We are a small machine shop that builds equipment to order, one customer at a time. Our customers are battery pack workshops that still spot weld nickel strip by hand, and they ask for a floor-standing CNC spot welding gantry.

1. Weld 0.2 mm nickel strip to 21700 cells (21.2 mm across, 70 mm long) standing in staggered holders at 22.7 mm pitch, up to 20 columns of 10 cells. One face is welded at a time; the operator turns the pack over.
2. Two weld pins press on the same cell face. The force of each is set separately, at least from 20 to 50 N. No weld may fire unless both pins press.
3. Weld current is 5 kA for 10 ms, from the supply we already buy: 428 x 300 x 235 mm, 22 kg, M5 feet on a 360 x 240 mm rectangle. The machine carries it.
4. The table carries 20 kg. Speeds are 300 mm/s horizontally and 200 mm/s vertically.
5. The pack loads from the front. A pack that is badly seated or the wrong way round must not be welded.
6. Floor space is at most 1.2 x 1.2 m with the table at full travel, height 1.6 m, mass 200 kg for our customers' goods lifts.
7. Mains is 220 V single-phase, 16 A. Shop air is 0.5 MPa.
8. One stop button takes power from motion and welding and vents the air. The head must not drop.
9. We expect 60 a year. Making one, with the weld supply, should cost no more than 7,500 euros.
10. We are a general machining and sheet-metal shop. We can rout flat plate of this size, but cannot machine a complete frame. Our tumbler takes only small parts, and one fitter assembles each machine.

---

**Two pins in a small hole**

I start from the pack. At 22.7 mm pitch the staggered columns stand 22.7 x cos 30° = 19.66 mm apart, so twenty columns span 373.5 mm between outer centres. Ten cells with the half-pitch stagger span 215.7 mm. I choose 404 mm of travel across and 300 mm front to back.

The loose strip must be held down while it is welded. A perforated plate over the pack does this, with a 10 mm hole for each cell. Two 3 mm pins at 5 mm centres are 8 mm across, which leaves 1 mm on each side. That is the real accuracy demand, and rolled ball screws meet it: even grade 10, at 0.21 mm per 300 mm, errs by 0.28 mm over 404 mm.

**What moves**

A table that moves both ways would sweep 550 + 404 = 954 mm between the posts. With posts and finger room the frame grows to about 1.1 m before a screen hangs beside it, which breaks the 1.2 m limit. A travelling bridge would need two screws in step and would drag the heavy weld leads in both directions. I fix the bridge: the head runs across (X) and up and down (Z), and the table runs front to back (Y).

The 200 kg limit rules out a stone base. An 800 x 550 x 100 mm granite slab alone weighs 119 kg. I weld a C-frame from 50 mm square tube, with 50 x 100 mm posts at the rear, all 4 mm wall. The controls go under the deck. The weld supply stands on a shelf behind, its centre over the rear feet.

The pins press 340 mm ahead of the posts' centres. At full spring stroke both springs give 183 N, and with the head at its right end one post takes 81% of it: 148 N x 0.34 m = 50 N m. Over the 412 mm between deck and bridge tubes this tilts the post by 0.07 mrad and lifts the tips by about 0.02 mm. The deck is softer. I estimate that a loaded table of about 33 kg at its front end lowers it by about 0.15 mm, but the pins are sprung, so that costs 0.6 N.

**Flat rails on a frame nobody can machine**

Rails on the bridge's front would need a machined face on a weldment. Instead, deck and X plate are 12 mm 6061 tooling plate, routed to shape and laid on 20 laminated shims that are peeled until each plate is level. The X rails lie in grooves of the X plate, each pushed against one wall. The Y rails lie in grooves on milled risers. A tongue of the saddle passes through a slot in the sheet cover and carries the Z axis in front.

X and Y share a 16 mm screw of 10 mm lead, so 300 mm/s is 1,800 rpm. There a 60 mm closed-loop stepper still gives 0.7 N m: 2π x 0.7 x 0.9 / 0.01 = 396 N. Table, load, rotor and screw together act like about 60 kg, so Y brakes at 6.5 m/s² and stops in 7 mm. The limit switches trip 10 mm before the rubber buffers. Servos would do this too, but the cost aim decides for steppers. At the 1,200 N peak each of the two M3 screws in the bearing cap takes 600 N, or 119 MPa on 5.03 mm².

Z is a bought 60 mm screw guide with 5 mm lead. At 200 mm/s it turns at 2,400 rpm. A 0.32 N m servo gives 2π x 0.32 x 0.9 / 0.005 = 362 N against 183 N of springs. A ball screw runs back under load, so this motor has a brake that closes without current.

**Pressing and carrying current**

If both pins shared one spring, a bump in the strip would unload one of them. Each pin therefore has its own miniature rail, two blocks and a spring under a screwed knob. The spring gives 4.2 N/mm. The knob sets 3 to 49 N of preload, and the weld fires after 3 mm of stroke, so each pin presses with 16 to 62 N. A steel flag darkens its own optical fork from 2 to 5 mm of stroke. Both forks must be dark before the supply can fire.

The arms are opposite poles, so each sits on a laminate plate, with 0.8 mm of air between them. They are brass, which mills and taps cleanly; copper clamps grip the pins. The pins are alumina copper, tapered to 1.7 mm. I estimate that the tip warms by 270 K in one full pulse, still to be tested. Air passes through each arm.

**Holding the pack the right way**

The pack lies between two phenolic plates joined by four pins, and filler blocks make up a short pack. Phenolic insulates and can touch the strip. Each plate has its own air cylinder, two 16 mm bores at 0.5 MPa, or 201 N. They push the plates against a locating block. With friction of 0.2 on both sides they hold 2 x 0.2 x 402 = 161 N, against 20 kg x 6.5 m/s² = 130 N.

Two back stops set the depth, each with a seat switch beside it. A key pin fits an off-centre notch. The wrong way round, it holds the fixture 6 mm off the stops, and neither switch closes.

The open clamp leaves the pack 6 mm of play sideways, where the pins have 1 mm. A third switch, in a channel under the locating block, therefore holds back the weld until the pack lies against the block.

**Sixty a year, one fitter**

No part justifies a mould or casting pattern at this volume. Tubes are sawn, sheet parts laser-cut and bent as needed, blocks milled. Most small sheet parts are tumbled; the long cover and cabinet have their exposed edges dressed by hand. Pedestals, motor plates and risers stand on dowels, so the fitter need not align them.

The stand is welded, drilled and coated first. The plates are then shimmed and dowelled, with X set square to Y. Each screw is built on the bench and lowered in with its pedestals: first Y, followed by its rails, the table and the clamp, then X, followed by its rails, the saddle and the cover. Z unit, cabinet, weld supply and head come last.

One drag chain serves the carriage and one the table. The two 50 mm² weld leads slide over a plastic pipe and hang in a loop that pays out the X travel. For service, each X or Y motor draws out of an open well (X once the cover is off), two hatches open the rear of the cover, and a force knob screws off to change its spring.

**Check against the brief**

1. Pack size: 404 x 300 mm of travel reaches every hole, but the right-hand column lies only 1 mm before the X limit switch, which may trip early. Not met until locating block, its switch and key pin move 8 mm to the left, where 17 mm are spare.
2. Pin force: the springs give 16 to 62 N, but the weight and stiffness of the weld leads also act on the pins, so it is to be tested. The interlock is missed in part: it holds while both springs are in place and the knobs stay within their scale, but it senses stroke, not force. A force switch in line with each spring must also hold back the trigger; the room for it has to be worked out.
3. Current: 5 kA for 10 ms is to be tested. The cooling air removes only a few watts, so full current is not for continuous work. The supply fits its shelf.
4. Load: met; each front block of the table bears 33 x 9.81 x 129 / 120 / 2 = 174 N, of over 10 kN rated. Speeds: met by calculation; Z needs 2,400 rpm, and the servo gives 100 W / 0.32 N m = 312.5 rad/s, or 2,980 rpm.
5. Front loading: met. Seating: met, for depth with two switches and sideways with the third switch. All three must stay closed while the machine welds. Direction: missed in part. The key pin stops a reversed fixture, but the pack also fits its plates after a half turn, and either face may lie up. A sensor must read the pack's direction and face before the weld.
6. Space: met without the guard that is still to come (see below), 1.03 m wide with the screen, 1.05 m deep (about 1.1 m with cables) and 1.43 m high. Mass, also without it, is estimated at 180 kg, to be weighed.
7. Mains: met; 600 W plus 1,500 W is 9.5 A. Air: met at 0.5 MPa.
8. Stop: met for motion and air, and for welding but for one check. Without its trigger alone the weld supply would stay live, so the safety relay at once also drops a contactor in its mains, which hangs under the shelf. X and Y have no brake and would coast with the pack unclamped, so the drives first stop them, in 0.3 / 6.5 = 0.05 s. After 0.2 s the relay's delayed contacts let go: two contactors in series cut the motors, a dump valve vents the clamp and the Z brake holds. That the head does not drop is not shown: the servo loses power at the same moment, so the brake must be switched earlier, once the head stands. Should the controller fail, all axes run on for those 0.2 s, X and Y by up to 60 mm and the head by up to 40 mm. Then the brake holds Z, while X and Y coast with the pack unclamped, at worst into their buffers. The guard's door must therefore stay locked until they stand. Whether the charge left in the weld supply can still fire a pulse has to be checked.
9. Cost: not costed. Steppers on X and Y, shared drive parts and the shimmed frame serve it.
10. Shop limits: met; no complete frame is machined, large sheet parts bypass the tumbler, and the fitter lifts at most the 22 kg supply onto the stand.

Weak spots: the machine has no guard, and the clamp's roof passes 3 mm under the lead pipe, which can trap a finger. Each customer's site needs a risk assessment. The machine itself must get a guard all round with an interlocked front door, which also keeps fingers from under the pipe. The buttons and the screen move outside it, and it must fit within 1.2 m and the 20 kg left, to be checked once it is drawn and the machine is weighed. The Y guide blocks have wipers, but screw and rails have no bellows yet; these must keep weld spatter off them. I estimate that the tips shift by 0.17 mm under 123 N of weld force. That is inside the 1 mm clearance, but should be measured.

The model that follows does not have the guard, the force switches, the pack sensor, the bellows, the shifted locating block and the earlier brake signal yet. All must be in before we release it for building, and they add to a cost still to be worked out.

design.py (build123d, millimetres) builds the pieces and their assembly, and ends with product, the parts list, where each made piece names the folder of its shop programs. Its other words: bodies: what moves as one, the first standing still; joins: how the copies of a body hold; joints: a tree, each at 0 in the pose drawn; stops: copies that meet at the end of a range; loops: pins that close a linkage; couples: gears, screws, belts and cables; springs: their two ends; cables: drawn only; order: each copy with the way it comes from, and how far; show: about six seconds of the product at work; carries: the load of its use; yearly: how many are made in a year; spec: the ratings, loads, sizes and flows of such a product; drives: what moves each axis; tools: tool points with their payload; unit: two parts of one bought reducer or screw. Part 1 of 5:

FILE: design.py
"""Battery spot welding gantry: fixed bridge, X carriage, Z slide with two sprung electrodes, Y table with cell fixture."""

import math
from collections import defaultdict
from contextlib import contextmanager
from functools import cache

from build123d import *


RIGHT, LEFT, BACK, FRONT, UP, DOWN = (1, 0, 0), (-1, 0, 0), (0, 1, 0), (0, -1, 0), (0, 0, 1), (0, 0, -1)
SIDES = (-1, 1)


def grid(a, b):
    """The four corners of a centred a x b hole pattern."""
    return [(i * a / 2, j * b / 2) for i in SIDES for j in SIDES]


def row(count, pitch):
    """Evenly spaced places about zero."""
    return [(k - (count - 1) / 2) * pitch for k in range(count)]


# ---- Threads and fits
PITCH = {2: 0.4, 3: 0.5, 4: 0.7, 5: 0.8, 8: 1.25, 12: 1.75}
CLEAR = {2: 2.4, 3: 3.4, 4: 4.5, 5: 5.5}
G_EIGHTH, G_PITCH = 9.73, 0.907  # pipe thread G1/8
G_QUARTER, G_QUARTER_PITCH = 13.16, 1.337  # pipe thread G1/4
CLINCH_HOLE = {3: 4.2, 4: 5.4}
COUNTERBORE = {3: 6.1, 4: 7.8, 5: 9.5}
LEAD_IN, PLASTIC_PRESS = 0.5, 0.06
EDGE_BREAK = 0.25  # on the cut edges of tubes and sheet covers, before they are coated
SEAM_GAP = 0.2  # between the flanges at a sheet box's corner
CAP_REACH, CAP_GAP = 1, 0.5  # a cap's spigot clamps the outer rings of a thrust pair, which may be 0.25 short; its flange never seats
PILOT_PLAY = 0.04
JOURNAL_PRESS, SEAT_SLIDE, END_FLOAT = 0.006, 0.02, 0.5  # tail bearings: k5 on the shaft; the outer ring floats both ways in a G7 seat
TAIL_CLIP, Z_TAIL_CLIP, CLIP_PLAY = (8, 16, 1), (5, 11, 0.7), 0.05  # DIN 6799: groove, outside, thickness
PEG_D, PEG_L, PEG_PROUD = 6, 16, 6  # ISO 2338 dowels locate the plates, brackets and guides
PEG_PRESS, PEG_SLIP, PEG_DEPTH = PEG_D - 0.02, PEG_D + 0.02, PEG_PROUD + 2

# ---- Stand: a welded C-frame
WIDTH, TUBE, TUBE_WALL, TUBE_R, POST_DEPTH = 800, 50, 4, 5, 100
DECK_Z, DECK_DEPTH, BRIDGE_Z, BRIDGE_Y, PLATE = 740, 550, 1152, 298, 12
POST_X, POST_Y = (WIDTH - TUBE) / 2, DECK_DEPTH - POST_DEPTH
RUNNER_TOP, PLATE_GRIP = 130, 7
PLATE_CORNER = 1  # the upright corners of deck and bridge plate are rounded for the hand
RUNNER_LENGTH, FOOT_SPAN, FOOT_PAD, FOOT_PAD_T, FOOT_NUT_H = 800, 720, 36, 12, 10.8
SHIM_D, SHIM_T, FRAME_PEGS = 18, 1, row(2, 600)
POST_LENGTH = BRIDGE_Z - PLATE - SHIM_T - RUNNER_TOP
CROSS_LENGTH, DECK_ARM, BRIDGE_ARM = WIDTH - 2 * TUBE, POST_Y - TUBE, POST_Y - BRIDGE_Y - TUBE
CROSS_HOLES = (-262, -80, 80, 262)
MIDDLE_Y, REAR_Y = TUBE + DECK_ARM / 2, DECK_DEPTH - TUBE / 2
GUSSET, GUSSET_T = 85, 5
APRON_W, APRON_H, APRON_T, APRON_X = 248, 78, 10, 5
SHELF_Y, SHELF_Z, SHELF_T = 600, 792, 18
SHELF_DEPTH, SHELF_HOLES = 320, 240  # the shelf lies on two arms of the stand
SHELF_ARM = SHELF_Y + SHELF_DEPTH - DECK_DEPTH
SUPPLY_X, SUPPLY_SIZE, SUPPLY_FOOT, SUPPLY_FEET = 50, (428, 300, 225), 10, grid(360, 240)
SUPPLY_POLES, LEAD_LOOP = ((-105, 60), (-60, 60)), 100
WELD_CONTACTOR_AT, WELD_CONTACTOR_SIZE, WELD_CONTACTOR_HOLES, WELD_GLAND = (-235, 30), (100, 150, 110), grid(70, 120), 18  # hangs under the shelf
DUCT, DUCT_LENGTH, DUCT_AT, CABLE_HOLE = 50, 338, (-325, 478), 40
PIPE_D, PIPE_WALL, PIPE_X, PIPE_Z = 20, 2, -13, 921

# ---- Screw drive of X and Y; its x runs along the screw from the thrust pedestal
AXIS_HEIGHT, SCREW_D, LEAD = 22, 16, 10
PEDESTAL_W, PEDESTAL_FOOT_W, PEDESTAL_FEET, FOOT_H = 48, 84, 66, 17
THRUST_T, CAP_T, TAIL_T, TAIL_PILOT, TAIL_HOUSING_T, BUFFER_T = 20, 6, 14, 1.5, 11.5, 5
THRUST_SHOULDER, CAP_FACE, TAIL_SHOULDER = THRUST_T - CAP_REACH, THRUST_T + CAP_GAP + CAP_T, TAIL_T + TAIL_PILOT + END_FLOAT
THRUST_BEARING, TAIL_BEARING = (12, 28, 8), (10, 26, 8)  # 7001 and 6000: bore, outside, width
TAIL_JOURNAL, TAIL_SEAT = TAIL_BEARING[0] + JOURNAL_PRESS, TAIL_BEARING[1] + SEAT_SLIDE
DIAMOND_HOLES = ((17, 12), (-17, -12))
MOTOR_FACE, MOTOR_PLATE_T, MOTOR_FEET = -52, 10, 80
PEDESTAL_PEGS, MOTOR_PEGS, WELL_END = 48, 102, -36
STEPPER, STEPPER_PILOT, STEPPER_FLANGE, STEPPER_BODY, ENCODER_L, STEPPER_HOLES = 60, 36, 7, 65, 22, grid(50, 50)
MOTOR_WELL, DISC_COUPLING, JAW_COUPLING = 66, (30, 32, 10), (25, 30, 6)  # couplings: diameter, length, bore for the screw
SPIDER_H = 10
NUT_D, NUT_L, NUT_FLANGE_T = 28, 57, 10  # SFU1610
NUT_HOLES = [(19 * math.cos(math.radians(a)), 19 * math.sin(math.radians(a))) for a in (-45, 0, 45, 135, 180, 225)]
HOUSING_L, HOUSING_W, HOUSING_BOTTOM, HOUSING_TOP, HOUSING_HOLES = 40, 56, -20, 23, grid(24, 44)
DOG_X, DOG_Z, DOG_T, DOG_HOLES = (-26, -6), (-21, 11), 2, [(-13, -5), (-13, 6)]  # on the side of the nut housing
SWITCH_W, SWITCH_H, SWITCH_HOLES, SWITCH_GAP, SWITCH_RUN = 10, 12, row(2, 18), 1, 10
SWITCH_OFFSET = (HOUSING_W + SWITCH_W) / 2 + DOG_T + SWITCH_GAP
RAIL, RAIL_PITCH, RAIL_SEAT, GUIDE_H, BLOCK_HOLES = 15, 60, 9.7, 28, grid(26, 26)  # HGR15 rail, HGH15CA block
RAIL_ROOM, RAIL_SINK = 0.4, 2  # each rail is pushed against one wall of a milled groove and stands clear of the other
RAIL_GROOVE = RAIL + RAIL_ROOM
BLOCK_W = 34
BLOCK_THREAD, TABLE_GRIP, SADDLE_GRIP = 5, 7.8, 15.8

# ---- Y axis and table
# At the rear end of its range the table leaves a finger's 25 mm to the right post and to the motor plate.
Y_AXIS_X, Y_THRUST, Y_SPAN, Y_NUT, Y_RANGE = 39, 460, 423, 175, (-160, 140)
Y_NOSE = 24  # the nut housing stands past the nut, so that it meets the front buffer while the blocks are on their rails
Y_DRIVE = Pos(Y_AXIS_X, Y_THRUST, DECK_Z + AXIS_HEIGHT) * Rot(0, 0, -90)
Y_GAUGE, Y_RAIL_L, Y_RAIL_HOLES = 364, 500, row(9, RAIL_PITCH)
RISER_W, RISER_H, RISER_HOLES = 48, 25, [(x, y) for x in row(2, 34) for y in row(3, 208)]
RISER_PEGS, RISER_GRIP = row(2, 420), 21.5
PEG_SLOT_W, PEG_SLOT_TRAVEL = PEG_D + 0.05, 2  # a riser's rear dowel stands in a slot, so it sets only the direction
TABLE_W, TABLE_D, TABLE_T, FACING_T, TABLE_Y = 550, 300, 15, 12, 186
TABLE_Z = DECK_Z + RISER_H + GUIDE_H
TABLE_TOP = TABLE_Z + TABLE_T + FACING_T
Y_HOUSING = Y_THRUST - Y_NUT - NUT_FLANGE_T - HOUSING_L / 2 - TABLE_Y
Y_BLOCKS = [(x, y + Y_HOUSING) for x, y in grid(Y_GAUGE, 120)]
TABLE_PEGS = [(x - (BLOCK_W + PEG_D) / 2, y) for x, y in Y_BLOCKS[:2]]  # the datum of the left blocks
SPACER_T = RISER_H + GUIDE_H - AXIS_HEIGHT - HOUSING_TOP
FACING_HOLES = [(-260, 32), (260, 135), *grid(260, 220)]

# ---- X axis and cover
X_AXIS_Y, X_THRUST, X_SPAN, X_NUT, X_RANGE = 410, -216, 505, 255, (-220, 184)
X_DRIVE = Pos(X_THRUST, X_AXIS_Y, BRIDGE_Z + AXIS_HEIGHT)
X_GAUGE, X_RAIL_L, X_RAIL_X, X_RAIL_HOLES = 122, 560, 40, row(10, RAIL_PITCH)
HEAD_X, X_BLOCKS = 47, grid(64, X_GAUGE)
X_HOUSING = X_THRUST + X_NUT + NUT_FLANGE_T + HOUSING_L / 2 - HEAD_X
SADDLE_W, SADDLE_D, SADDLE_T, SADDLE_LEDGE, SADDLE_Z = 104, 164, 27, 3, BRIDGE_Z - RAIL_SINK + GUIDE_H
TONGUE_W, TONGUE_TOP, HEEL_T, HEEL_H = 64, 19, 10, 41
HEEL_HOLES, HEEL_PEGS, HEEL_GRIP = [(x, z) for x in row(3, 14) for z in (-8, -35)], [(x, -11) for x in row(2, 50)], 11  # from the tongue's top
COVER_W, COVER_D, COVER_H, COVER_T, COVER_LIP, COVER_Y = 752, 200, 64, 1.5, 12.5, 411
COVER_FRONT, COVER_TOP = COVER_Y - COVER_D / 2, BRIDGE_Z + COVER_H
SLOT_X, SLOT_Z, SLOT_L, SLOT_H = 10, 35, 562, 30
NOTCH, STRIP_X, STRIP_Z, STRIP_HOLES = (-26, 84), 25, 14, row(2, 136)
COVER_HOLES = grid(636, COVER_D + 15)
HATCHES, HATCH_Z, HATCH_SIZE, HATCH_HOLES = row(2, 420), 28, (190, 32), row(2, 206)  # in the back wall
HARNESS_AT, HARNESS_SIZE, HARNESS_NOSE, HARNESS_HOLES = (-270, 496), (36, 14, 14), 6, row(2, 46)
TRUNKING_X, TRUNKING_Z, TRUNKING_SIZE = (-200, 300), 52.5, (10, 15)
BUTTON_D, BUTTON_L, BUTTON_Z, FRONT_BUTTONS = 16, 17, 35, (307, 333.5, 360)
JOG_X, JOG_Y, JOG_PITCH = 339, 348, (23.5, 22)
JOG_BUTTONS = [(JOG_X + i * JOG_PITCH[0], JOG_Y + j * JOG_PITCH[1]) for i, j in ((0, 1), (-1, 0), (0, 0), (1, 0), (0, -1))]
ARM_FOOT, ARM_FOOT_HOLES = (-299, 450), grid(66, 50)
DOUBLER_X, DOUBLER_T = (-372, -228), 5
ARM_ELBOW = (-150, 0, 178)
DISPLAY = Pos(-460, 172, 1150) * Rot(0, 0, 35)
DISPLAY_SIZE, VESA = (260, 28, 210), grid(75, 75)  # VESA 75

# ---- Z axis: a KK60 guide
BACK_W, BACK_T, BACK_H, BACK_Y = 96, 12, 267, 278
BACK_TOP, BACK_RIB_T = SADDLE_Z + TONGUE_TOP, 18  # a rib as wide as the tongue runs down its back
BACK_ROWS, BACK_GAUGE = [-30 - 20 * k for k in range(12)], 83
CARRIER_T, CARRIER_H, CARRIER_Z, CARRIER_HOLES = 8, 114, 1027, grid(BACK_GAUGE, 80)
KK_Y = BACK_Y - CARRIER_T
KK_W, KK_H, KK_L, KK_TOP, KK_AXIS, KK_CHANNEL, KK_BLOCK_H = 60, 23, 150, 1102, 20, 38, 33
KK_HOLES, KK_END_HOLES, KK_BLOCK_HOLES = grid(28, 100), [(x, y + 8.5) for x, y in grid(50.4, 13)], grid(23, 30)
KK_FLOOR, KK_GRIP, SLIDE_GRIP = 7, 2.3, 13.5
# The nut block meets the lower buffer at -11, while the electrodes on a cell still have 2 mm of spring stroke, and the upper one at 72.5.
Z_SCREW_Y, Z_LEAD, Z_RANGE, Z_BLOCK = KK_Y - KK_AXIS, 5, (-9, 70), 993
Z_THRUST_BEARING, Z_TAIL_BEARING = (8, 22, 7), (6, 19, 6)  # 708 and 626
Z_TAIL_JOURNAL, Z_TAIL_SEAT = Z_TAIL_BEARING[0] + JOURNAL_PRESS, Z_TAIL_BEARING[1] + SEAT_SLIDE
BRACKET_H, BRACKET_D, BRACKET_FLOOR, BRACKET_ROOF, WINDOW_W = 60, 46, 18, 8, 42
Z_END_T, Z_CAP_T, Z_CAP_GRIP, Z_CAP_HOLES, Z_BUFFER_T, ADAPTER_T = 12, 6, 2.8, ((13.5, -7), (-13.5, 7)), 3, 10
Z_TAIL_FACE = -KK_L - END_FLOAT - Z_TAIL_BEARING[2]
SERVO, SERVO_PILOT, SERVO_HOLES = 42, 30, grid(*[45 / math.sqrt(2)] * 2)
SERVO_FLANGE, SERVO_STATOR, SERVO_SHIELD, SERVO_COVER = 8, 61, 6, 36
SENSOR_RAIL_T, SENSOR_RAIL_Y, SENSOR_RAIL_HOLES, HOME_Z, HOME_HOLES = 4, 8, (-52, 3), 45, row(2, 29)
HOME_FLAG_Z, HOME_FLAG_HOLES, HOME_SLOT_X, HOME_BLADE = 1040, [(-7.5, -24), (-7.5, -32)], -46, 43

# ---- Weld head
HEAD_W, HEAD_Y, HEAD_T, HEAD_BOTTOM, HEAD_TOP = 62, 203, 10, 944, 1062
SLIDE_T = KK_Y - KK_BLOCK_H - HEAD_Y - HEAD_T
SLIDE_Z, SLIDE_STEP, SLIDE_NECK_T = (968, 1048), 1022, 10  # the thin upper part passes in front of the motor bracket
HEAD_EDGE_HOLES, HEAD_MIDDLE_HOLES = [(-27, 1042), (27, 1042)], [(0, 978), (0, 1015)]
TWIN = 16.4  # each electrode slide from the middle
MINI_RAIL_L, MINI_RAIL_HOLES, MINI_H, MINI_BLOCK_L, MINI_BLOCK_HOLES = 83, row(3, 25), 13, 35, grid(20, 15)  # MGN12C
MINI_THREAD, INSULATOR_GRIP = 3.5, 9
STOP_H, STOP_T, STOP_HOLES = 10, 11, row(2, 40)
MINI_RAIL_Z = HEAD_BOTTOM + STOP_H + MINI_RAIL_L / 2
MINI_BLOCKS = [HEAD_BOTTOM + STOP_H + MINI_BLOCK_L / 2 + 36 * k for k in (0, 1)]
INSULATOR_W, INSULATOR_T, TAB_W, SHOULDER_Z, TAB_Z, REBATE = 28, 12, 16, 1026, 1050, 1
INSULATOR_Y = HEAD_Y - MINI_H - INSULATOR_T
KNOB_Y = INSULATOR_Y + INSULATOR_T / 2
FLAG_Z, FLAG_T, FLAG_HOLES = 1038, 1, row(2, 8)
# Each flag ends in a vane that breaks the beam of its own fork sensor from 2 to 5 mm of spring stroke; a weld takes 3
TRIGGER_STROKE, VANE_H, VANE_Y, TRIGGER_X, TRIGGER_HOLES, TRIGGER_EAR = 2, 3, 196.5, 6, (14.5, 19.5), 6
TRIGGER_Z = FLAG_Z + VANE_H / 2 + TRIGGER_STROKE
SPRING_BLOCK_H, SPRING_BLOCK_FRONT, SPRING_BLOCK_HOLES = 14, 15, row(2, 48)
SLEEVE_D, SLEEVE_SPIGOT, SLEEVE_BORE, SLEEVE_SCALE, SLEEVE_H, KNOB_THREAD, KNOB_PITCH = 17, 15, 10, 18, 34, 16, 1
TICKS, TICK_W, TICK_DEPTH = [3 + 2 * k for k in range(8)], 0.4, 0.3
KNOB_D, KNOB_MOUTH, KNOB_H, KNOB_TAPER, KNOB_SKIRT, KNOB_SKIRT_D, KNOB_FLOOR, KNOB_LIFT = 22, 19.4, 34, 10, 12, 17.4, 31, 12
SPIGOT_D, SPIGOT_L, SLEEVE_GROOVE, RELIEF_D, RELIEF_W = SLEEVE_SPIGOT - PILOT_PLAY, 11, (13, 3.2), KNOB_THREAD - 1.6, 2.5
SLEEVE_SCREWS = row(2, 9.5)
KNOB_RELIEF, KNOB_EDGE = (KNOB_THREAD + 0.4, 3.8), 0.8
PLUNGER_L, PLUNGER_FOOT_D, PLUNGER_FOOT_H, PLUNGER_D = 30, 13, 5, SLEEVE_BORE - 0.06
SPRING_D, SPRING_WIRE, SPRING_COILS, SPRING_FREE = 9.5, 1.3, 12.5, 45.7  # 4.2 N/mm: a preload of 3 to 49 N over the scale's eleven turns
KNOB_RANGE = (-5 * 360, 10 * 360)  # the scale ends at six turns up, with four threads engaged; then the spring goes slack, and the knob screws off to change it
SPRING_FITTED = HEAD_TOP + SPRING_BLOCK_H + KNOB_LIFT + KNOB_FLOOR - TAB_Z - PLUNGER_L
ELECTRODE_STROKE = HEAD_TOP + SPRING_BLOCK_H - SPIGOT_L - TAB_Z - PLUNGER_FOOT_H
ARM_Z, ARM_H, ARM_W, ARM_GAP, ARM_SCREW_X, NOSE_T = 943, 16, 39.5, 0.4, 22, 8
PIN_X, PIN_Y, PIN_D, PIN_L, TIP_D, TIP_L, TIP_Z = 2.5, 160, 3, 120, 1.7, 4, 898.2  # the tapered tip warms by 270 K at 5 kA for 10 ms
ARM_T = INSULATOR_Y + REBATE - PIN_Y
JAW_W, JAW_TIP_W, JAW_DROP, JAW_T, JAW_GAP, JAW_HOLES = 15, 5.5, 35, 4, 0.2, [(7.7, 0), (7.7, -18)]
JAW_NIP, LUG_SLEEVE = 0.02, 17.5
LUG_Y, LUG_T, LUG_L, LUG_BARREL, LUG_TILT, COOLING_AT = 12.5, 3, 36, 13, 10, (35, 4.5)

# ---- Fixture and clamp
CELL_D, CELL_L, CELL_PITCH, COLUMNS, ROWS = 21.2, 70, 22.7, 20, 10  # 21700 cell
COLUMN_PITCH = CELL_PITCH * math.cos(math.radians(30))
PACK_COLUMNS, FILLER_COLUMNS, NICKEL_T = range(2, 12), (0, 12), 0.2
FIXTURE_W, FIXTURE_D, FIXTURE_T, FIXTURE_WEB, POCKET_D = 406, 264, 14, 5, 23.6
WELD_HOLE, WELD_MOUTH, DOWEL = 10, 16, 8
DOWEL_SEAT = DOWEL - 0.03  # a press fit
FIXTURE_X, FIXTURE_Y = HEAD_X - COLUMN_PITCH / 2, PIN_Y + 1.25 * CELL_PITCH
FIXTURE_PINS = [((c - (COLUMNS - 1) / 2) * COLUMN_PITCH, s * 125) for c, s in ((2, -1), (18, -1), (1, 1), (19, 1))]
BACK_STOPS = [(x, FIXTURE_Y + (FIXTURE_D + DOWEL) / 2 - TABLE_Y) for x in row(2, 240)]
# A key pin stands ahead of the stops, in a notch of the fixture: the wrong way round, this reaches neither seat switch
KEY_X, KEY_REACH, KEY_NOTCH_W = -25, 6, 30
KEY_PIN = (FIXTURE_X + KEY_X - Y_AXIS_X, BACK_STOPS[0][1] - KEY_REACH)
SEAT_SWITCHES, SEAT_SWITCH_HOLES, SEAT_SWITCH_H = [(x, BACK_STOPS[0][1] - DOWEL / 2) for x in row(2, 196)], [(x, 8) for x in row(2, 18)], 10
FIXTURE_EDGE, FIXTURE_PIN_NOSE = 1.2, (5.5, 7)
LOCATOR_W, LOCATOR_D, LOCATOR_H, LOCATOR_CAP_T, LOCATOR_HOLES, LOCATOR_CAP_HOLES = 37, 137, 71, 4, row(2, 104), row(2, 62)
LOCATOR_X, LOCATOR_Y, TRIM_AT = FIXTURE_X - (FIXTURE_W + LOCATOR_W) / 2, 257, (-14, 66)
# A third seat switch stands in a channel under the locating block, its plunger at the block's face
SIDE_SWITCH_Y, SIDE_CHANNEL = 20, (30, 14)
SIDE_SWITCH = Pos(LOCATOR_X + LOCATOR_W / 2 - Y_AXIS_X, LOCATOR_Y + SIDE_SWITCH_Y - TABLE_Y, 0) * Rot(0, 0, 90)
CLAMP_X, CLAMP_Y, CLAMP_W, CLAMP_D, CLAMP_H, CLAMP_T = 302, 251, 70, 108, 88, 10
CLAMP_HOLES, CLAMP_FEET = grid(40, CLAMP_D - CLAMP_T), [(x - 12, y) for x, y in grid(28, 71)]
CYLINDER_X, CYLINDER_L, CYLINDER_W, CYLINDER_H, ROD_D, ROD_GAUGE = 277, 133, 54, 21, 8, 24  # TN16 x 80
CYLINDER_HOLES, CYLINDER_GRIP, CYLINDER_PORTS = [(x + 31, y) for x, y in grid(40, 47)], 14.5, (75, 117)  # TN16: through holes beside the bores
ROOF_HOLES, ROOF_GRIP = [(x + 6, y) for x, y in grid(40, 22)], 4.5
HANGER_W, HANGER_T, HANGER_SINK = 58, 6, 3  # the upper cylinder's plate, let into the roof
YOKE_T, PUSHER_T, PAD_T, PUSHER_SIZE, PUSHER_DROP, PUSHER_HOLES, CLAMP_RANGE = 8, 12, 3, (76, 28), 1.5, row(2, 42), (-6, 74)
VALVE_AT, VALVE_H, VALVE_HOLES = (386, 40), 22, [(-10, -7), (6, 7)]
VALVE_EXHAUSTS, DECK_GLAND = [(x, -23.5, VALVE_H / 2) for x in (-20, 16)], (283, 63)

# ---- Drag chains; a chain's x runs from its fixed pin towards the bend
LINK_PITCH, LINK_H, LINK_W, CHEEK, CHAIN_SHOE, CHAIN_HOLES = 22.2, 19, 36, 2, 1, [(15, -7), (15, 7)]
CHAIN_LIFT = LINK_H / 2 + CHAIN_SHOE
# The X chain's lane is set back behind the left, middle and right jog buttons, which its bend would cover
X_CHAIN, X_LINKS, X_BEND, X_CHAIN_END = Pos(-220, 377, COVER_TOP + CHAIN_LIFT), 31, 42, 282
Y_CHAIN, Y_LINKS, Y_BEND, Y_CHAIN_END = Pos(341, 268, DECK_Z + CHAIN_LIFT) * Rot(0, 0, -90), 12, 28, 11
X_ANCHOR_HOLES = [(X_CHAIN.position.X - x, X_CHAIN.position.Y - COVER_Y + y) for x, y in CHAIN_HOLES]
MAST_W, MAST_T, MAST_Z, MAST_HOLES = 42, 4, 1174, row(2, 24)
TOW_T, TOW_Z, TOW_HOLES = 5, 803, row(2, 16)
TOW_Y = Y_CHAIN.position.Y - Y_CHAIN_END + CHAIN_HOLES[0][0]

# ---- Control cabinet under the deck
CABINET_W, CABINET_H, CABINET_D, CABINET_T, CABINET_Z, LID_T, LID_LIP = 780, 350, 146, 2, 410, 1.2, 22
CABINET_HOLES, LID_HOLES = grid(2 * POST_X, 280), grid(520, CABINET_H - 24)
LID_TAB, LID_Y = (24, 20), -CABINET_D - CABINET_T  # the lid is screwed from the front onto four tabs of the cabinet's rim
LID_W = CABINET_W + 2  # inside: room for both coats and the scatter of the bends
GROMMETS, INLET_AT, INLET_SIZE, EARTH_AT = [(-320, 120), (120, -5), (-315, -10)], (-300, -110), (35, 27), (-300, -60)
GRIP_REACH = 34
GRIP_HOLES = [(x + GRIP_REACH, z) for x, z in GROMMETS]
DIN_L, DIN_X, DIN_Z, DIN_H, DIN_HOLES = 580, 50, 80, 7.5, row(3, 280)  # 35 mm top-hat rail
DIN_UNITS = {  # places along the rail, width, height, depth
    "Weld breaker": ([-266], 36, 82, 70), "Breaker": ([-228], 36, 82, 70), "Earth block": ([-194], 24, 50, 45), "Mains filter": ([-155], 45, 90, 70),
    "Logic supply": ([-108], 32, 125, 102), "Motor supply": ([-35], 86, 125, 125), "Contactor": ([40, 88], 45, 77, 86),
    "Safety relay": ([130], 23, 100, 112), "Terminal row": ([210], 100, 50, 45)}
ISOLATOR_Y, ISOLATOR_SIZE, ISOLATOR_DROP = 110, (60, 70, 90), 40  # under the left deck arm, its handle 0.64 m above the floor
ISOLATOR_HOLES, ISOLATOR_GLANDS = row(2, 84), row(2, 28)
DRIVE_X, LOWER_ROW, DRIVE_HOLES = (-200, -140, -80), -90, row(2, 130)
CONTROLLER_X, CONTROLLER_HOLES = 60, row(2, 162)
BOARD_X, BOARD_SIZE, BOARD_T, BOARD_HOLES, STANDOFF_D, STANDOFF_L = 250, (110, 80), 1.6, grid(100, 70), 4.2, 10
BOARD_PLUGS = {"supply": (-26, 32), "safety": (-38, 32), "head": (-4, 32), "valve": (17, 32), "trigger": (37, 32), "controller": (-26, -32)}
REGULATOR_Z, REGULATOR_HOLES, AIR_IN, AIR_OUT = 600, row(2, 30), (-20, 35, -72), (20, 35, -72)
DUMP_L, DUMP_H = 34, 50


def cell_places(columns=range(COLUMNS)):
    """Centres of the staggered cell positions, from the middle of the fixture."""
    return [(row(COLUMNS, COLUMN_PITCH)[c], y + CELL_PITCH / 4 * (-1) ** c) for c in columns for y in row(ROWS, CELL_PITCH)]


def spot(frame, x=0, y=0, z=0):
    """A point of a frame, in the coordinates that the frame stands in."""
    return tuple(round(v, 4) for v in (frame * Pos(x, y, z)).position)


def heading(frame, way):
    return spot(Location((0, 0, 0), frame.orientation), *way)


def against(way):
    return tuple(-v for v in way)


def drive_feet(span, motor=MOTOR_FEET, pedestals=PEDESTAL_FEET):
    """Where the motor plate and both pedestals of a screw drive are bolted down."""
    rows = ((MOTOR_FACE + MOTOR_PLATE_T / 2, motor), (THRUST_T / 2, pedestals), (span + TAIL_T / 2, pedestals))
    return [(x, y) for x, gauge in rows for y in row(2, gauge)]


def drive_pegs(span):
    """Two dowels under each keep motor, thrust pair and tail bearing in line."""
    return drive_feet(span, MOTOR_PEGS, PEDESTAL_PEGS)


def limit_switches(span, nose=0):
    """The dog reaches their middle 10 mm before the buffer and covers them from there on; an axis stops from full speed in 7."""
    housing = NUT_FLANGE_T + HOUSING_L / 2
    return [(CAP_FACE + BUFFER_T + housing + DOG_X[0] + SWITCH_RUN, SWITCH_OFFSET), (span - BUFFER_T - NUT_L - nose + housing + DOG_X[1] - SWITCH_RUN, SWITCH_OFFSET)]


DECK_HOLES = [(s * POST_X, y) for s in SIDES for y in (TUBE / 2, MIDDLE_Y)] + [(x, y) for x in CROSS_HOLES for y in (MIDDLE_Y, REAR_Y)]
BRIDGE_HOLES = [(x, y) for x in CROSS_HOLES for y in (BRIDGE_Y + TUBE / 2, REAR_Y)]
RISERS = [(Y_AXIS_X + x, Y_RAIL_L / 2) for x in row(2, Y_GAUGE)]


# ======== Features, used inside BuildPart

ON_END = (Align.CENTER, Align.CENTER, Align.MIN)
CUT = Mode.SUBTRACT


def slab(xs, ys, zs, mode=Mode.ADD):
    """A box; each size is (from, to), or a length that is centred."""
    spans = [s if isinstance(s, tuple) else (-s / 2, s / 2) for s in (xs, ys, zs)]
    with Locations(tuple((a + b) / 2 for a, b in spans)):
        Box(*(abs(b - a) for a, b in spans), mode=mode)


def boss(feet, way, d, length, mode=Mode.ADD):
    with Locations(*[Plane(p, z_dir=way) for p in feet]):
        Cylinder(d / 2, length, align=ON_END, mode=mode)


def drill(mouths, way, d, depth):
    boss(mouths, way, d, depth, CUT)


def countersink(mouths, way, d, mouth_d):
    with Locations(*[Plane(p, z_dir=way) for p in mouths]):
        Cone(mouth_d / 2, d / 2, (mouth_d - d) / 2, align=ON_END, mode=CUT)


def seat(mouths, way, d, depth):
    """A fitting bore with its lead-in."""
    drill(mouths, way, d, depth)
    countersink(mouths, way, d, d + 2 * LEAD_IN)


def tap(mouths, way, m, depth, through=False):
    drill(mouths, way, m, depth)
    if not through:
        drill(mouths, way, round(m - PITCH[m], 1), depth + 2 * PITCH[m])


def counterbore(mouths, way, m, thickness, grip):
    """A hole for a sunk cap screw that leaves grip under the head."""
    drill(mouths, way, CLEAR[m], thickness)
    drill(mouths, way, COUNTERBORE[m], thickness - grip)


def peg_holes(mouths, way):
    """Blind sliding fits for the dowels that stand in the mating piece."""
    seat(mouths, way, PEG_SLIP, PEG_DEPTH)


def turned(outline, axis=Axis.Z, mode=Mode.ADD):
    """A body of revolution from (diameter, place along the axis)."""
    with BuildSketch(Plane.XZ) as half:
        Polygon(*[(d / 2, s) if axis == Axis.Z else (s, d / 2) for d, s in outline], align=None)
    revolve(half.sketch, axis, mode=mode)


def flange(root, out, toward, length, height, t, ears=0):
    """A square bend of inside radius t and its leg. root: middle of the sheet's edge on the inner face; height: outside."""
    along = Vector(out).cross(Vector(toward))
    with BuildSketch(Plane(root, x_dir=out, z_dir=along)) as section:
        with Locations((0, t)):
            Circle(2 * t)
            Circle(t, mode=CUT)
            Rectangle(2 * t, 2 * t, align=(Align.MIN, Align.MAX), mode=Mode.INTERSECT)
        with Locations((t, t)):
            Rectangle(t, height - 2 * t, align=Align.MIN)
    extrude(section.sketch, length / 2, both=True)
    if ears:  # the leg is wider than the bend, to close a corner
        with BuildSketch(Plane(root, x_dir=out, z_dir=along)) as leg:
            with Locations((t, 2 * t)):
                Rectangle(t, height - 3 * t, align=Align.MIN)
        extrude(leg.sketch, length / 2 + ears, both=True)


def box_tube(plane, length, w=TUBE, h=TUBE):
    with BuildSketch(plane) as section:
        RectangleRounded(w, h, TUBE_R)
        RectangleRounded(w - 2 * TUBE_WALL, h - 2 * TUBE_WALL, TUBE_R - TUBE_WALL, mode=CUT)
    extrude(section.sketch, length / 2, both=True)


# ======== Stand

@cache
def make_post():
    middle = RUNNER_TOP + POST_LENGTH / 2
    with BuildPart() as p:
        box_tube(Plane.XY, POST_LENGTH, h=POST_DEPTH)
        tap([(0, -POST_DEPTH / 2, CABINET_Z + z - middle) for _, z in CABINET_HOLES[:2]], BACK, 4, TUBE_WALL, True)
        tap([(0, POST_DEPTH / 2, REGULATOR_Z + z - middle) for z in REGULATOR_HOLES], FRONT, 4, TUBE_WALL, True)
    return p.part


@cache
def make_runner():
    with BuildPart() as p:
        box_tube(Plane.XZ, RUNNER_LENGTH)
        drill([(0, y, -TUBE / 2) for y in row(2, FOOT_SPAN)], UP, 14, TUBE_WALL)
    return p.part


@cache
def make_cross_tube():
    with BuildPart() as p:
        box_tube(Plane.YZ, CROSS_LENGTH)
        drill([(x, 0, TUBE / 2) for x in FRAME_PEGS], DOWN, PEG_SLIP, TUBE_WALL)
        tap([(x, 0, TUBE / 2) for x in CROSS_HOLES], DOWN, 4, TUBE_WALL, True)
    return p.part


@cache
def make_deck_beam():
    with BuildPart() as p:
        box_tube(Plane.YZ, WIDTH)
        tap([(s * POST_X, 0, TUBE / 2) for s in SIDES], DOWN, 4, TUBE_WALL, True)
    return p.part


@cache
def make_bridge_beam():
    with BuildPart() as p:
        box_tube(Plane.YZ, WIDTH)
        tap([(x, 0, TUBE / 2) for x in CROSS_HOLES], DOWN, 4, TUBE_WALL, True)
        tap([(-296, -TUBE / 2, z) for z in row(2, 30)], BACK, 4, TUBE_WALL, True)
    return p.part


@cache
def make_deck_arm():
    with BuildPart() as p:
        box_tube(Plane.XZ, DECK_ARM)
        tap([(0, ISOLATOR_Y - MIDDLE_Y + y, -TUBE / 2) for y in ISOLATOR_HOLES], UP, 4, TUBE_WALL, True)
        tap([(0, 0, TUBE / 2)], DOWN, 4, TUBE_WALL, True)
    return p.part


@cache
def make_bridge_arm():
    with BuildPart() as p:
        box_tube(Plane.XZ, BRIDGE_ARM)
        drill([(0, 0, TUBE / 2)], DOWN, 4.5, TUBE_WALL)  # weld vent
    return p.part


@cache
def make_shelf_arm():
    with BuildPart() as p:
        box_tube(Plane.XZ, SHELF_ARM)
        tap([(0, (SHELF_ARM - SHELF_DEPTH) / 2 + y, TUBE / 2) for y in row(2, SHELF_HOLES)], DOWN, 4, TUBE_WALL, True)
    return p.part


@cache
def make_gusset():
    nib, clip = 4, 8
    with BuildPart() as p:
        with BuildSketch():
            Polygon((clip, 0), (GUSSET, 0), (GUSSET, nib), (nib, GUSSET), (0, GUSSET), (0, clip), align=None)
        extrude(amount=GUSSET_T / 2, both=True)
    return p.part


@cache
def make_apron():
    with BuildPart() as p:
        slab(APRON_W, (0, APRON_T), (-APRON_H, 0))
        fillet(p.edges().filter_by(Axis.Y).group_by(Axis.Z)[0], 4)
        tap([(-81, 0, -7 - 22 * k) for k in range(4)], BACK, 5, APRON_T, True)
    return p.part


@cache
def make_foot_pad():
    with BuildPart() as p:
        slab(FOOT_PAD, FOOT_PAD + 24, (-FOOT_PAD_T, 0))
        fillet(p.edges().filter_by(Axis.Z), 4)
        tap([(0, 0, 0)], DOWN, 12, FOOT_PAD_T, True)
    return p.part


@cache
def make_levelling_foot():
    with BuildPart() as p:
        turned([(0, 0), (60, 0), (60, 8), (24, 20), (12, 20), (12, 105), (0, 105)])
        with BuildSketch(Plane.XY.offset(20)):
            RegularPolygon(9, 6, major_radius=False)
        extrude(amount=8)
    return p.part


@cache
def make_tube_cap():
    plug = TUBE - 2 * TUBE_WALL + PLASTIC_PRESS
    with BuildPart() as p:
        with BuildSketch():
            RectangleRounded(TUBE, TUBE, TUBE_R)
        extrude(amount=2)
        with BuildSketch():
            RectangleRounded(plug, plug, TUBE_R - TUBE_WALL + PLASTIC_PRESS)
            Rectangle(38, 38, mode=CUT)
        extrude(amount=-12)
    return p.part


def drive_holes(drive, span, nose=0):
    """Dowel holes and tapped holes for a screw drive in the plate under it."""
    seat([spot(drive, x, y, -AXIS_HEIGHT) for x, y in drive_pegs(span)], DOWN, PEG_PRESS, PLATE)
    tap([spot(drive, x, y, -AXIS_HEIGHT) for x, y in drive_feet(span)], DOWN, 5, PLATE, True)
    tap([spot(drive, x + i, y, -AXIS_HEIGHT) for x, y in limit_switches(span, nose) for i in SWITCH_HOLES], DOWN, 3, PLATE, True)


@cache
def make_deck():
    """Origin: middle of the upper front edge."""
    weld_room = 2
    with BuildPart() as p:
        with BuildSketch() as outline:
            Rectangle(WIDTH, DECK_DEPTH, align=(Align.CENTER, Align.MIN))
            with Locations(*[(s * WIDTH / 2, DECK_DEPTH) for s in SIDES]):
                RectangleRounded(2 * (TUBE + weld_room), 2 * (POST_DEPTH + weld_room), 7, mode=CUT)
            with Locations((Y_AXIS_X, DECK_DEPTH)):  # well for the Y motor
                RectangleRounded(MOTOR_WELL, 2 * (DECK_DEPTH - Y_THRUST + WELL_END), 7, mode=CUT)
            fillet(outline.vertices().filter_by(lambda v: abs(v.X) > WIDTH / 2 - 0.01 or v.Y > DECK_DEPTH - 0.01), PLATE_CORNER)
        extrude(amount=-PLATE)
        counterbore([(x, y, 0) for x, y in DECK_HOLES], DOWN, 4, PLATE, PLATE_GRIP)
        tap([(x + i, y + j, 0) for x, y in RISERS for i, j in RISER_HOLES], DOWN, 5, PLATE, True)
        seat([(x, y + j, 0) for x, y in RISERS for j in RISER_PEGS] + [(x, REAR_Y, 0) for x in FRAME_PEGS], DOWN, PEG_PRESS, PLATE)
        drive_holes(Pos(0, 0, -DECK_Z) * Y_DRIVE, Y_SPAN, Y_NOSE)
        tap([(Y_AXIS_X + x, 11, 0) for x in row(2, 102)], DOWN, 5, PLATE, True)
        tap([(VALVE_AT[0] + x, VALVE_AT[1] + y, 0) for x, y in VALVE_HOLES], DOWN, 3, PLATE, True)
        tap([spot(Pos(0, 0, -DECK_Z) * Y_CHAIN, -x, y, -CHAIN_LIFT) for x, y in CHAIN_HOLES], DOWN, 3, PLATE, True)
        drill([(*DUCT_AT, 0)], DOWN, CABLE_HOLE, PLATE)
        drill([(*DECK_GLAND, 0)], DOWN, 11, PLATE)
    return p.part


@cache
def make_bridge_plate():
    """Origin: middle of the upper front edge."""
    y = X_AXIS_Y - BRIDGE_Y
    with BuildPart() as p:
        with BuildSketch() as outline:
            Rectangle(WIDTH, DECK_DEPTH - BRIDGE_Y, align=(Align.CENTER, Align.MIN))
            with Locations((-WIDTH / 2, y)):  # the X motor's well is open at the end, for the key and to draw the motor
                RectangleRounded(WIDTH + 2 * (X_THRUST + WELL_END), MOTOR_WELL, 7, mode=CUT)
            fillet(outline.vertices().filter_by(lambda v: abs(v.X) > WIDTH / 2 - 0.01), PLATE_CORNER)
        extrude(amount=-PLATE)
        with BuildSketch():  # the rails bear on the front walls
            with Locations(*[(X_RAIL_X, y + j + RAIL_ROOM / 2) for j in row(2, X_GAUGE)]):
                SlotCenterToCenter(X_RAIL_L, RAIL_GROOVE)
        extrude(amount=-RAIL_SINK, mode=CUT)
        seat([(x, REAR_Y - BRIDGE_Y, 0) for x in FRAME_PEGS], DOWN, PEG_PRESS, PLATE)
        tap([(HARNESS_AT[0] + x, HARNESS_AT[1] - BRIDGE_Y, 0) for x in HARNESS_HOLES], DOWN, 3, PLATE, True)
        counterbore([(i, j - BRIDGE_Y, 0) for i, j in BRIDGE_HOLES], DOWN, 4, PLATE, PLATE_GRIP)
        tap([(X_RAIL_X + i, y + j, 0) for i in X_RAIL_HOLES for j in row(2, X_GAUGE)], DOWN, 4, PLATE, True)
        drive_holes(Pos(0, -BRIDGE_Y, -BRIDGE_Z) * X_DRIVE, X_SPAN)
        tap([(i, COVER_Y - BRIDGE_Y + j, 0) for i, j in COVER_HOLES], DOWN, 3, PLATE, True)
        drill([(DUCT_AT[0], DUCT_AT[1] - BRIDGE_Y, 0)], DOWN, CABLE_HOLE, PLATE)
    return p.part


@cache
def make_shelf():
    with BuildPart() as p:
        with BuildSketch():
            RectangleRounded(WIDTH, SHELF_DEPTH, 5)
            with Locations((Y_AXIS_X, -SHELF_DEPTH / 2)):  # room to draw the Y motor
                RectangleRounded(MOTOR_WELL + 16, 50, 8, mode=CUT)
        extrude(amount=-SHELF_T)
        drill([(x, y, 0) for x, y in grid(2 * POST_X, SHELF_HOLES)], DOWN, CLEAR[4], SHELF_T)
        drill([(SUPPLY_X + x, y, 0) for x, y in SUPPLY_FEET], DOWN, CLEAR[5], SHELF_T)
        drill([(WELD_CONTACTOR_AT[0] + x, WELD_CONTACTOR_AT[1] + y, 0) for x, y in WELD_CONTACTOR_HOLES], DOWN, CLEAR[4], SHELF_T)
    return p.part


@cache
def make_weld_supply():
    w, d, h = SUPPLY_SIZE
    with BuildPart() as p:
        slab(w, d, (SUPPLY_FOOT, SUPPLY_FOOT + h))
        fillet(p.edges().filter_by(Axis.Y), 4)
        slab(w - 24, (-d / 2, 2 - d / 2), (SUPPLY_FOOT + 3, SUPPLY_FOOT + h - 3), CUT)
        for s in SIDES:  # handles
            slab((s * 150, s * 160), (-d / 2 - 28, 2 - d / 2), (95, 205))
            slab((s * 150, s * 160), (-d / 2 - 18, 2 - d / 2), (105, 195), CUT)
        boss([(x, 2 - d / 2, 115 + z) for x, z in grid(374, 90)], FRONT, 7, 2)
        boss([(x, 2 - d / 2, z) for x, z in SUPPLY_POLES], FRONT, 30, 44)  # 35-50 welding sockets with angled plugs
        slab((-170, -138), (d / 2 - 16, d / 2), (35, 59), CUT)  # IEC 60320 C20
        boss([(60, d / 2, 40)], BACK, 16, 12)  # trigger plug
        boss([(x, y, 0) for x, y in SUPPLY_FEET], UP, 28, SUPPLY_FOOT)
        drill([(x, y, 0) for x, y in SUPPLY_FEET], UP, 5, SUPPLY_FOOT)
    return p.part


@cache
def make_weld_contactor():
    """Origin: middle of its upper face, under the shelf."""
    w, d, h = WELD_CONTACTOR_SIZE
    with BuildPart() as p:
        slab(w, d, (-h, 0))
        fillet(p.edges().filter_by(Axis.Z), 4)
        boss([(0, -d / 2, -h / 2)], FRONT, 21, WELD_GLAND)
        boss([(0, d / 2, -h / 2)], BACK, 21, WELD_GLAND)
        boss([(w / 2, 0, -h / 2)], RIGHT, 21, WELD_GLAND)
        drill([(x, y, 0) for x, y in WELD_CONTACTOR_HOLES], DOWN, 4, 8)
    return p.part


@cache
def make_duct():
    with BuildPart() as p:
        slab(DUCT, DUCT, DUCT_LENGTH)
        slab(DUCT - 3, DUCT - 3, DUCT_LENGTH, CUT)
        with BuildSketch(Plane.XZ):
            with Locations(*[(0, z) for z in row(27, 12.4)]):
                SlotOverall(26, 4.5)
        extrude(amount=DUCT, both=True, mode=CUT)
    return p.part


@cache
def make_pipe():
    with BuildPart() as p:
        with BuildSketch(Plane.YZ):
            Circle(PIPE_D / 2)
            Circle(PIPE_D / 2 - PIPE_WALL, mode=CUT)
        extrude(amount=WIDTH / 2, both=True)
    return p.part


@cache
def make_cable_tie():
    """One turn round the pipe and one round the post."""
    band, t = 4.5, 1
    with BuildPart() as p:
        with BuildSketch():
            with Locations((0, (PIPE_D + POST_DEPTH) / 2 + t)):
                RectangleRounded(TUBE + 2 * t, POST_DEPTH + 2 * t, TUBE_R + t)
        extrude(amount=band / 2, both=True)
        boss([(-band / 2, 0, 0)], RIGHT, PIPE_D + 1.8 * t, band)
        slab(7, (-8, -2), (-15, -8))
        drill([(-TUBE, 0, 0)], RIGHT, PIPE_D + 0.02, 2 * TUBE)
        with BuildSketch():
            with Locations((0, (PIPE_D + POST_DEPTH) / 2 + t)):
                RectangleRounded(TUBE, POST_DEPTH, TUBE_R)
        extrude(amount=band, both=True, mode=CUT)
    return p.part


# ======== Screw drives and guides of X and Y

def footed_plate(thickness, w, bottom, top, foot_w):
    """An upright plate across the screw with a foot on each side."""
    foot_top = FOOT_H - AXIS_HEIGHT
    with BuildSketch(Plane.YZ) as outline:
        with Locations((0, (top + bottom) / 2)):
            Rectangle(w, top - bottom)
        with Locations((0, foot_top - FOOT_H / 2)):
            Rectangle(foot_w, FOOT_H)
        fillet(outline.vertices().filter_by(lambda v: abs(abs(v.X) - w / 2) < 0.01 and v.Y > bottom + 1), 4.2)
    extrude(outline.sketch, thickness)


def pedestal(thickness):
    footed_plate(thickness, PEDESTAL_W, -AXIS_HEIGHT, AXIS_HEIGHT, PEDESTAL_FOOT_W)
    drill([(thickness / 2, y, -AXIS_HEIGHT) for y in row(2, PEDESTAL_FEET)], UP, CLEAR[5], FOOT_H)
    peg_holes([(thickness / 2, y, -AXIS_HEIGHT) for y in row(2, PEDESTAL_PEGS)], UP)
    tap([(thickness, y, z) for y, z in DIAMOND_HOLES], LEFT, 3, 9)


@cache
def make_thrust_pedestal():
    with BuildPart() as p:
        pedestal(THRUST_T)
        drill([(0, 0, 0)], RIGHT, 24, THRUST_T)
        seat([(THRUST_T, 0, 0)], LEFT, THRUST_BEARING[1], 2 * THRUST_BEARING[2] + CAP_REACH)
    return p.part


@cache
def make_tail_pedestal():
    with BuildPart() as p:
        pedestal(TAIL_T)
        boss([(TAIL_T, 0, 0)], RIGHT, TAIL_SEAT - PILOT_PLAY, TAIL_PILOT)  # centres the housing by its bearing seat
        drill([(0, 0, 0)], RIGHT, SCREW_D + 2, TAIL_T + TAIL_PILOT)
    return p.part


def diamond(thickness):
    """The two-screw flange of the bearing cap and the tail housing."""
    with BuildSketch(Plane.YZ) as outline:
        Rectangle(45, 35)
        fillet(outline.vertices().filter_by(lambda v: v.X * v.Y < 0), 19)
        fillet(outline.vertices().filter_by(lambda v: v.X * v.Y > 300), 5.5)
    extrude(outline.sketch, thickness)
    counterbore([(thickness, y, z) for y, z in DIAMOND_HOLES], LEFT, 3, thickness, thickness - 3.2)


@cache
def make_bearing_cap():
    with BuildPart() as p:
        diamond(CAP_T)
        boss([(0, 0, 0)], LEFT, THRUST_BEARING[1] - PILOT_PLAY, CAP_GAP + CAP_REACH)
        drill([(CAP_T, 0, 0)], LEFT, 21, CAP_T + CAP_GAP + CAP_REACH)
    return p.part


@cache
def make_tail_housing():
    with BuildPart() as p:
        diamond(TAIL_HOUSING_T)
        drill([(0, 0, 0)], RIGHT, 24.5, TAIL_HOUSING_T)
        seat([(0, 0, 0)], RIGHT, TAIL_SEAT, TAIL_PILOT + TAIL_BEARING[2] + 2 * END_FLOAT)
    return p.part


@cache
def make_motor_plate():
    with BuildPart() as p:
        footed_plate(MOTOR_PLATE_T, STEPPER - 2.4, -STEPPER / 2, STEPPER / 2, MOTOR_PEGS + 14)
        peg_holes([(MOTOR_PLATE_T / 2, y, -AXIS_HEIGHT) for y in row(2, MOTOR_PEGS)], UP)
        seat([(0, 0, 0)], RIGHT, STEPPER_PILOT, MOTOR_PLATE_T)  # 60 mm stepper flange
        tap([(0, y, z) for y, z in STEPPER_HOLES], RIGHT, 4, MOTOR_PLATE_T, True)
        drill([(MOTOR_PLATE_T / 2, y, -AXIS_HEIGHT) for y in row(2, MOTOR_FEET)], UP, CLEAR[5], FOOT_H)
    return p.part


@cache
def make_nut_housing():
    with BuildPart() as p:
        slab(HOUSING_L, HOUSING_W, (HOUSING_BOTTOM, HOUSING_TOP))
        seat([(-HOUSING_L / 2, 0, 0)], RIGHT, NUT_D, HOUSING_L)
        tap([(-HOUSING_L / 2, y, z) for y, z in NUT_HOLES], RIGHT, 5, 12)
        tap([(x, y, HOUSING_TOP) for x, y in HOUSING_HOLES], DOWN, 5, 10)
        tap([(x, HOUSING_W / 2, z) for x, z in DOG_HOLES], FRONT, 3, 5)
    return p.part


@cache
def make_y_nut_housing():
    """The same housing, lengthened by a nose that closes round the screw and takes the front buffer."""
    nut_end, nut_room = NUT_L - NUT_FLANGE_T - HOUSING_L / 2, 1
    with BuildPart() as p:
        add(make_nut_housing())
        slab((HOUSING_L / 2, nut_end + Y_NOSE), HOUSING_W, (HOUSING_BOTTOM, HOUSING_TOP))
        drill([(0, 0, 0)], RIGHT, NUT_D, nut_end + nut_room)
        drill([(0, 0, 0)], RIGHT, SCREW_D + 2, nut_end + Y_NOSE)
    return p.part


@cache
def make_limit_dog():
    """A flat mild-steel target for the inductive switches."""
    with BuildPart() as p:
        slab(DOG_X, (0, DOG_T), DOG_Z)
        fillet(p.edges().filter_by(Axis.Y), 1)
        drill([(x, 0, z) for x, z in DOG_HOLES], BACK, CLEAR[3], DOG_T)
    return p.part


def ball_track(d, start, end):
    return [point for s in range(start, end, 5) for point in ((d, s), (d - 2.4, s + 1.5), (d, s + 3))]


def clip_groove(d, clip, start):
    groove, _, t = clip
    return [(d, start), (groove, start), (groove, start + t + CLIP_PLAY), (d, start + t + CLIP_PLAY)]

@cache
def make_ball_screw(span):
    shoulder, end = span + TAIL_SHOULDER, span + TAIL_T + TAIL_HOUSING_T + 1.5
    with BuildPart() as p:
        turned([(0, -24), (9, -24), (10, -23.5), (10, -9), (11, -9), (12, -8.5), (12, THRUST_SHOULDER), (SCREW_D, THRUST_SHOULDER),
                *ball_track(SCREW_D, 32, span - 5), (SCREW_D, span), (14, span + 1), (14, shoulder), (TAIL_JOURNAL, shoulder),
                *clip_groove(TAIL_JOURNAL, TAIL_CLIP, shoulder + TAIL_BEARING[2]), (TAIL_JOURNAL, end - 0.5), (9, end), (3, end), (0, end - 2.5)], Axis.X)
    return p.part


@cache
def make_e_clip(groove, outside, t):
    with BuildPart() as p:
        with BuildSketch():
            Circle(outside / 2)
            Circle(groove / 2, mode=CUT)
            Rectangle(outside, 0.85 * groove, align=(Align.MIN, Align.CENTER), mode=CUT)
        extrude(amount=t)
    return p.part


@cache
def make_ball_nut():
    with BuildPart() as p:
        with BuildSketch(Plane.YZ):
            Circle(24)
            Rectangle(50, 40, mode=Mode.INTERSECT)
        extrude(amount=NUT_FLANGE_T)
        boss([(0, 0, 0)], RIGHT, NUT_D - 0.04, NUT_L)
        drill([(0, 0, 0)], RIGHT, SCREW_D + 0.1, NUT_L)
        drill([(0, y, z) for y, z in NUT_HOLES], RIGHT, CLEAR[5], NUT_FLANGE_T)
    return p.part


@cache
def make_ring(bore, outside, width):
    with BuildPart() as p:
        boss([(0, 0, 0)], UP, outside, width)
        drill([(0, 0, 0)], UP, bore, width)
    return p.part


def make_inner_ring(bore, outside, width):
    return make_ring(bore, bore + 0.32 * (outside - bore), width)


def make_outer_ring(bore, outside, width):
    return make_ring(bore + 0.32 * (outside - bore) + 0.4, outside, width)


def make_buffer():
    return make_ring(18, 27, BUFFER_T)


@cache
def make_locknut(m, nose, flats, length):
    with BuildPart() as p:
        boss([(0, 0, 0)], UP, nose, 5)
        with BuildSketch(Plane.XY.offset(5)):
            RegularPolygon(flats / 2, 6, major_radius=False)
        extrude(amount=length - 5)
        drill([(0, 0, 0)], UP, m, length)
    return p.part


def hub_screws(d, length, *_):
    return [(0.3 * d, -3, z) for z in (length / 4 - 1, 3 * length / 4 + 1)]


def clamping_hubs(d, length, hub):
    for z in (0, length - hub):
        slab((0, d), 1, (z, z + hub), CUT)
    drill(hub_screws(d, length), FRONT, 6, d)
    drill(hub_screws(d, length), BACK, CLEAR[3], 3)
    drill(hub_screws(d, length), BACK, 3, d)


@cache
def make_disc_coupling():
    """Two slit clamping hubs and the disc packs between them; the screw enters from below."""
    d, length, screw_bore = DISC_COUPLING
    hub = length / 2 - 2
    with BuildPart() as p:
        turned([(screw_bore, 0), (d - 1, 0), (d, 0.5), (d, hub), (d - 5, hub), (d - 5, hub + 1), (d, hub + 1), (d, hub + 3), (d - 5, hub + 3),
                (d - 5, hub + 4), (d, hub + 4), (d, length - 0.5), (d - 1, length), (8, length), (8, length / 2), (screw_bore, length / 2)])
        clamping_hubs(d, length, hub)
    return p.part


@cache
def make_coupling_spider():
    d, length, _ = JAW_COUPLING
    with BuildPart() as p:
        with BuildSketch(Plane.XY.offset(length / 2)):
            Rectangle(d, 7)
            Rectangle(7, d)
            Circle(7)
            Circle(d / 2, mode=Mode.INTERSECT)
            Circle(4.5, mode=CUT)
        extrude(amount=SPIDER_H / 2, both=True)
    return p.part


@cache
def make_jaw_coupling():
    d, length, screw_bore = JAW_COUPLING
    hub = (length - SPIDER_H) / 2
    with BuildPart() as p:
        turned([(screw_bore, 0), (d - 1, 0), (d, 0.5), (d, length - 0.5), (d - 1, length), (8, length), (8, length / 2), (screw_bore, length / 2)])
        add(make_coupling_spider(), mode=CUT)
        for s in SIDES:  # the gaps at the tips of the jaws
            slab((s * 3.5, s * d), (s * 3.5, s * d), (hub, hub + 0.6), CUT)
            slab((s * 3.5, s * d), (-s * 3.5, -s * d), (length - hub - 0.6, length - hub), CUT)
        clamping_hubs(d, length, hub)
    return p.part


def motor_section(plane, size, holes, relief):
    """A square motor body with its corners relieved for the flange screws."""
    with BuildSketch(plane) as section:
        Rectangle(size, size)
        with Locations(*[(x + math.copysign(10 - relief, x), y + math.copysign(10 - relief, y)) for x, y in holes]):
            RectangleRounded(20, 20, relief, mode=CUT)
    return section.sketch


@cache
def make_stepper():
    with BuildPart() as p:
        slab((-STEPPER_FLANGE, 0), STEPPER, STEPPER)
        fillet(p.edges().filter_by(Axis.X), 4)
        extrude(motor_section(Plane.YZ, STEPPER, STEPPER_HOLES, 4.5), -STEPPER_BODY)
        boss([(0, 0, 0)], RIGHT, STEPPER_PILOT - 0.05, 1.6)
        slab((-62, -46), (STEPPER / 2, STEPPER / 2 + 8), (8, 20))  # four-pin plug
        drill([(0, y, z) for y, z in STEPPER_HOLES], LEFT, 5, STEPPER_FLANGE)
        drill([(2, 0, 0)], LEFT, 8.1, STEPPER_BODY + 2)
        drill([(-12, 0, 0)], LEFT, 36, 42)
    return p.part


@cache
def make_stepper_encoder():
    with BuildPart() as p:
        extrude(motor_section(Plane.YZ, STEPPER, STEPPER_HOLES, 4.5), -ENCODER_L)
        slab((-19, -3), (STEPPER / 2, STEPPER / 2 + 8), (8, 20))  # six-pin plug
        drill([(0, 0, 0)], LEFT, 40, ENCODER_L - 3)
    return p.part


@cache
def make_stepper_rotor():
    with BuildPart() as p:
        turned([(0, 21), (7, 21), (8, 20.5), (8, -12.1), (35.4, -12.1), (35.4, -53.9), (8, -53.9), (8, -74), (30, -74), (30, -75), (0, -75)], Axis.X)
        slab((6, 21), 8, (3.5, 5), CUT)
    return p.part


@cache
def make_limit_switch():
    with BuildPart() as p:
        slab(26, SWITCH_W, (0, SWITCH_H))
        chamfer(p.edges().filter_by(Axis.Z), 1)
        with BuildSketch():  # slots, to set the gap
            with Locations(*[(x, 0) for x in SWITCH_HOLES]):
                SlotCenterToCenter(2, CLEAR[3], rotation=90)
        extrude(amount=SWITCH_H, mode=CUT)
    return p.part


def rail_section(plane, w, h, play=0.0):
    """A profile rail with a raceway groove in each flank."""
    x, waist = w / 2 + play, h / 8
    half = [(x, 0), (x, 0.3 * h), (x - waist, 0.45 * h), (x - waist, 0.62 * h), (x, 0.77 * h), (x, h - 0.6), (x - 0.6, h + play)]
    with BuildSketch(plane) as section:
        Polygon(*half, *[(-i, j) for i, j in reversed(half)], align=None)
    return section.sketch


@cache
def make_rail(length, holes):
    with BuildPart() as p:
        extrude(rail_section(Plane.YZ, RAIL, RAIL), length / 2, both=True)
        counterbore([(x, 0, RAIL) for x in row(holes, RAIL_PITCH)], DOWN, 4, RAIL, RAIL_SEAT)
    return p.part


@cache
def make_guide_block():
    with BuildPart() as p:
        slab(40, BLOCK_W, (4.3, GUIDE_H))
        slab(61, 33, (4.8, GUIDE_H - 1))  # end caps with wipers
        extrude(rail_section(Plane.YZ, RAIL, RAIL, 0.05), 40, both=True, mode=CUT)
        drill([(x, y, GUIDE_H) for x, y in BLOCK_HOLES], DOWN, 4, BLOCK_THREAD)
    return p.part


# ======== Table, fixture and clamp

@cache
def make_riser():
    top = RISER_H + RAIL_SINK
    with BuildPart() as p:
        slab(RISER_W, Y_RAIL_L, (0, top))
        slab((-RAIL / 2, RAIL / 2 + RAIL_ROOM), Y_RAIL_L, (RISER_H, top), CUT)  # the rail bears on the left wall
        counterbore([(x, y, top) for x, y in RISER_HOLES], DOWN, 5, top, RISER_GRIP)
        tap([(0, y, RISER_H) for y in Y_RAIL_HOLES], DOWN, 4, 12)
        peg_holes([(0, RISER_PEGS[0], 0)], UP)
        with BuildSketch():
            with Locations((0, RISER_PEGS[1])):
                SlotCenterToCenter(PEG_SLOT_TRAVEL, PEG_SLOT_W, rotation=90)
        extrude(amount=PEG_DEPTH, mode=CUT)
        chamfer(p.edges(Select.LAST).group_by(Axis.Z)[0], LEAD_IN)
        tap([(0, -Y_RAIL_L / 2, RISER_H / 2)], BACK, 3, 5)
        for s in SIDES:
            tap([(s * RISER_W / 2, 33 - Y_RAIL_L / 2, RISER_H / 2)], (-s, 0, 0), 3, 5)
    return p.part


def table_fittings():
    """Where the locating block and the clamp are bolted through the facing."""
    return [(LOCATOR_X - Y_AXIS_X, LOCATOR_Y - TABLE_Y + y) for y in LOCATOR_HOLES] + [(CLAMP_X - Y_AXIS_X + x, CLAMP_Y - TABLE_Y + y) for x, y in CLAMP_FEET]
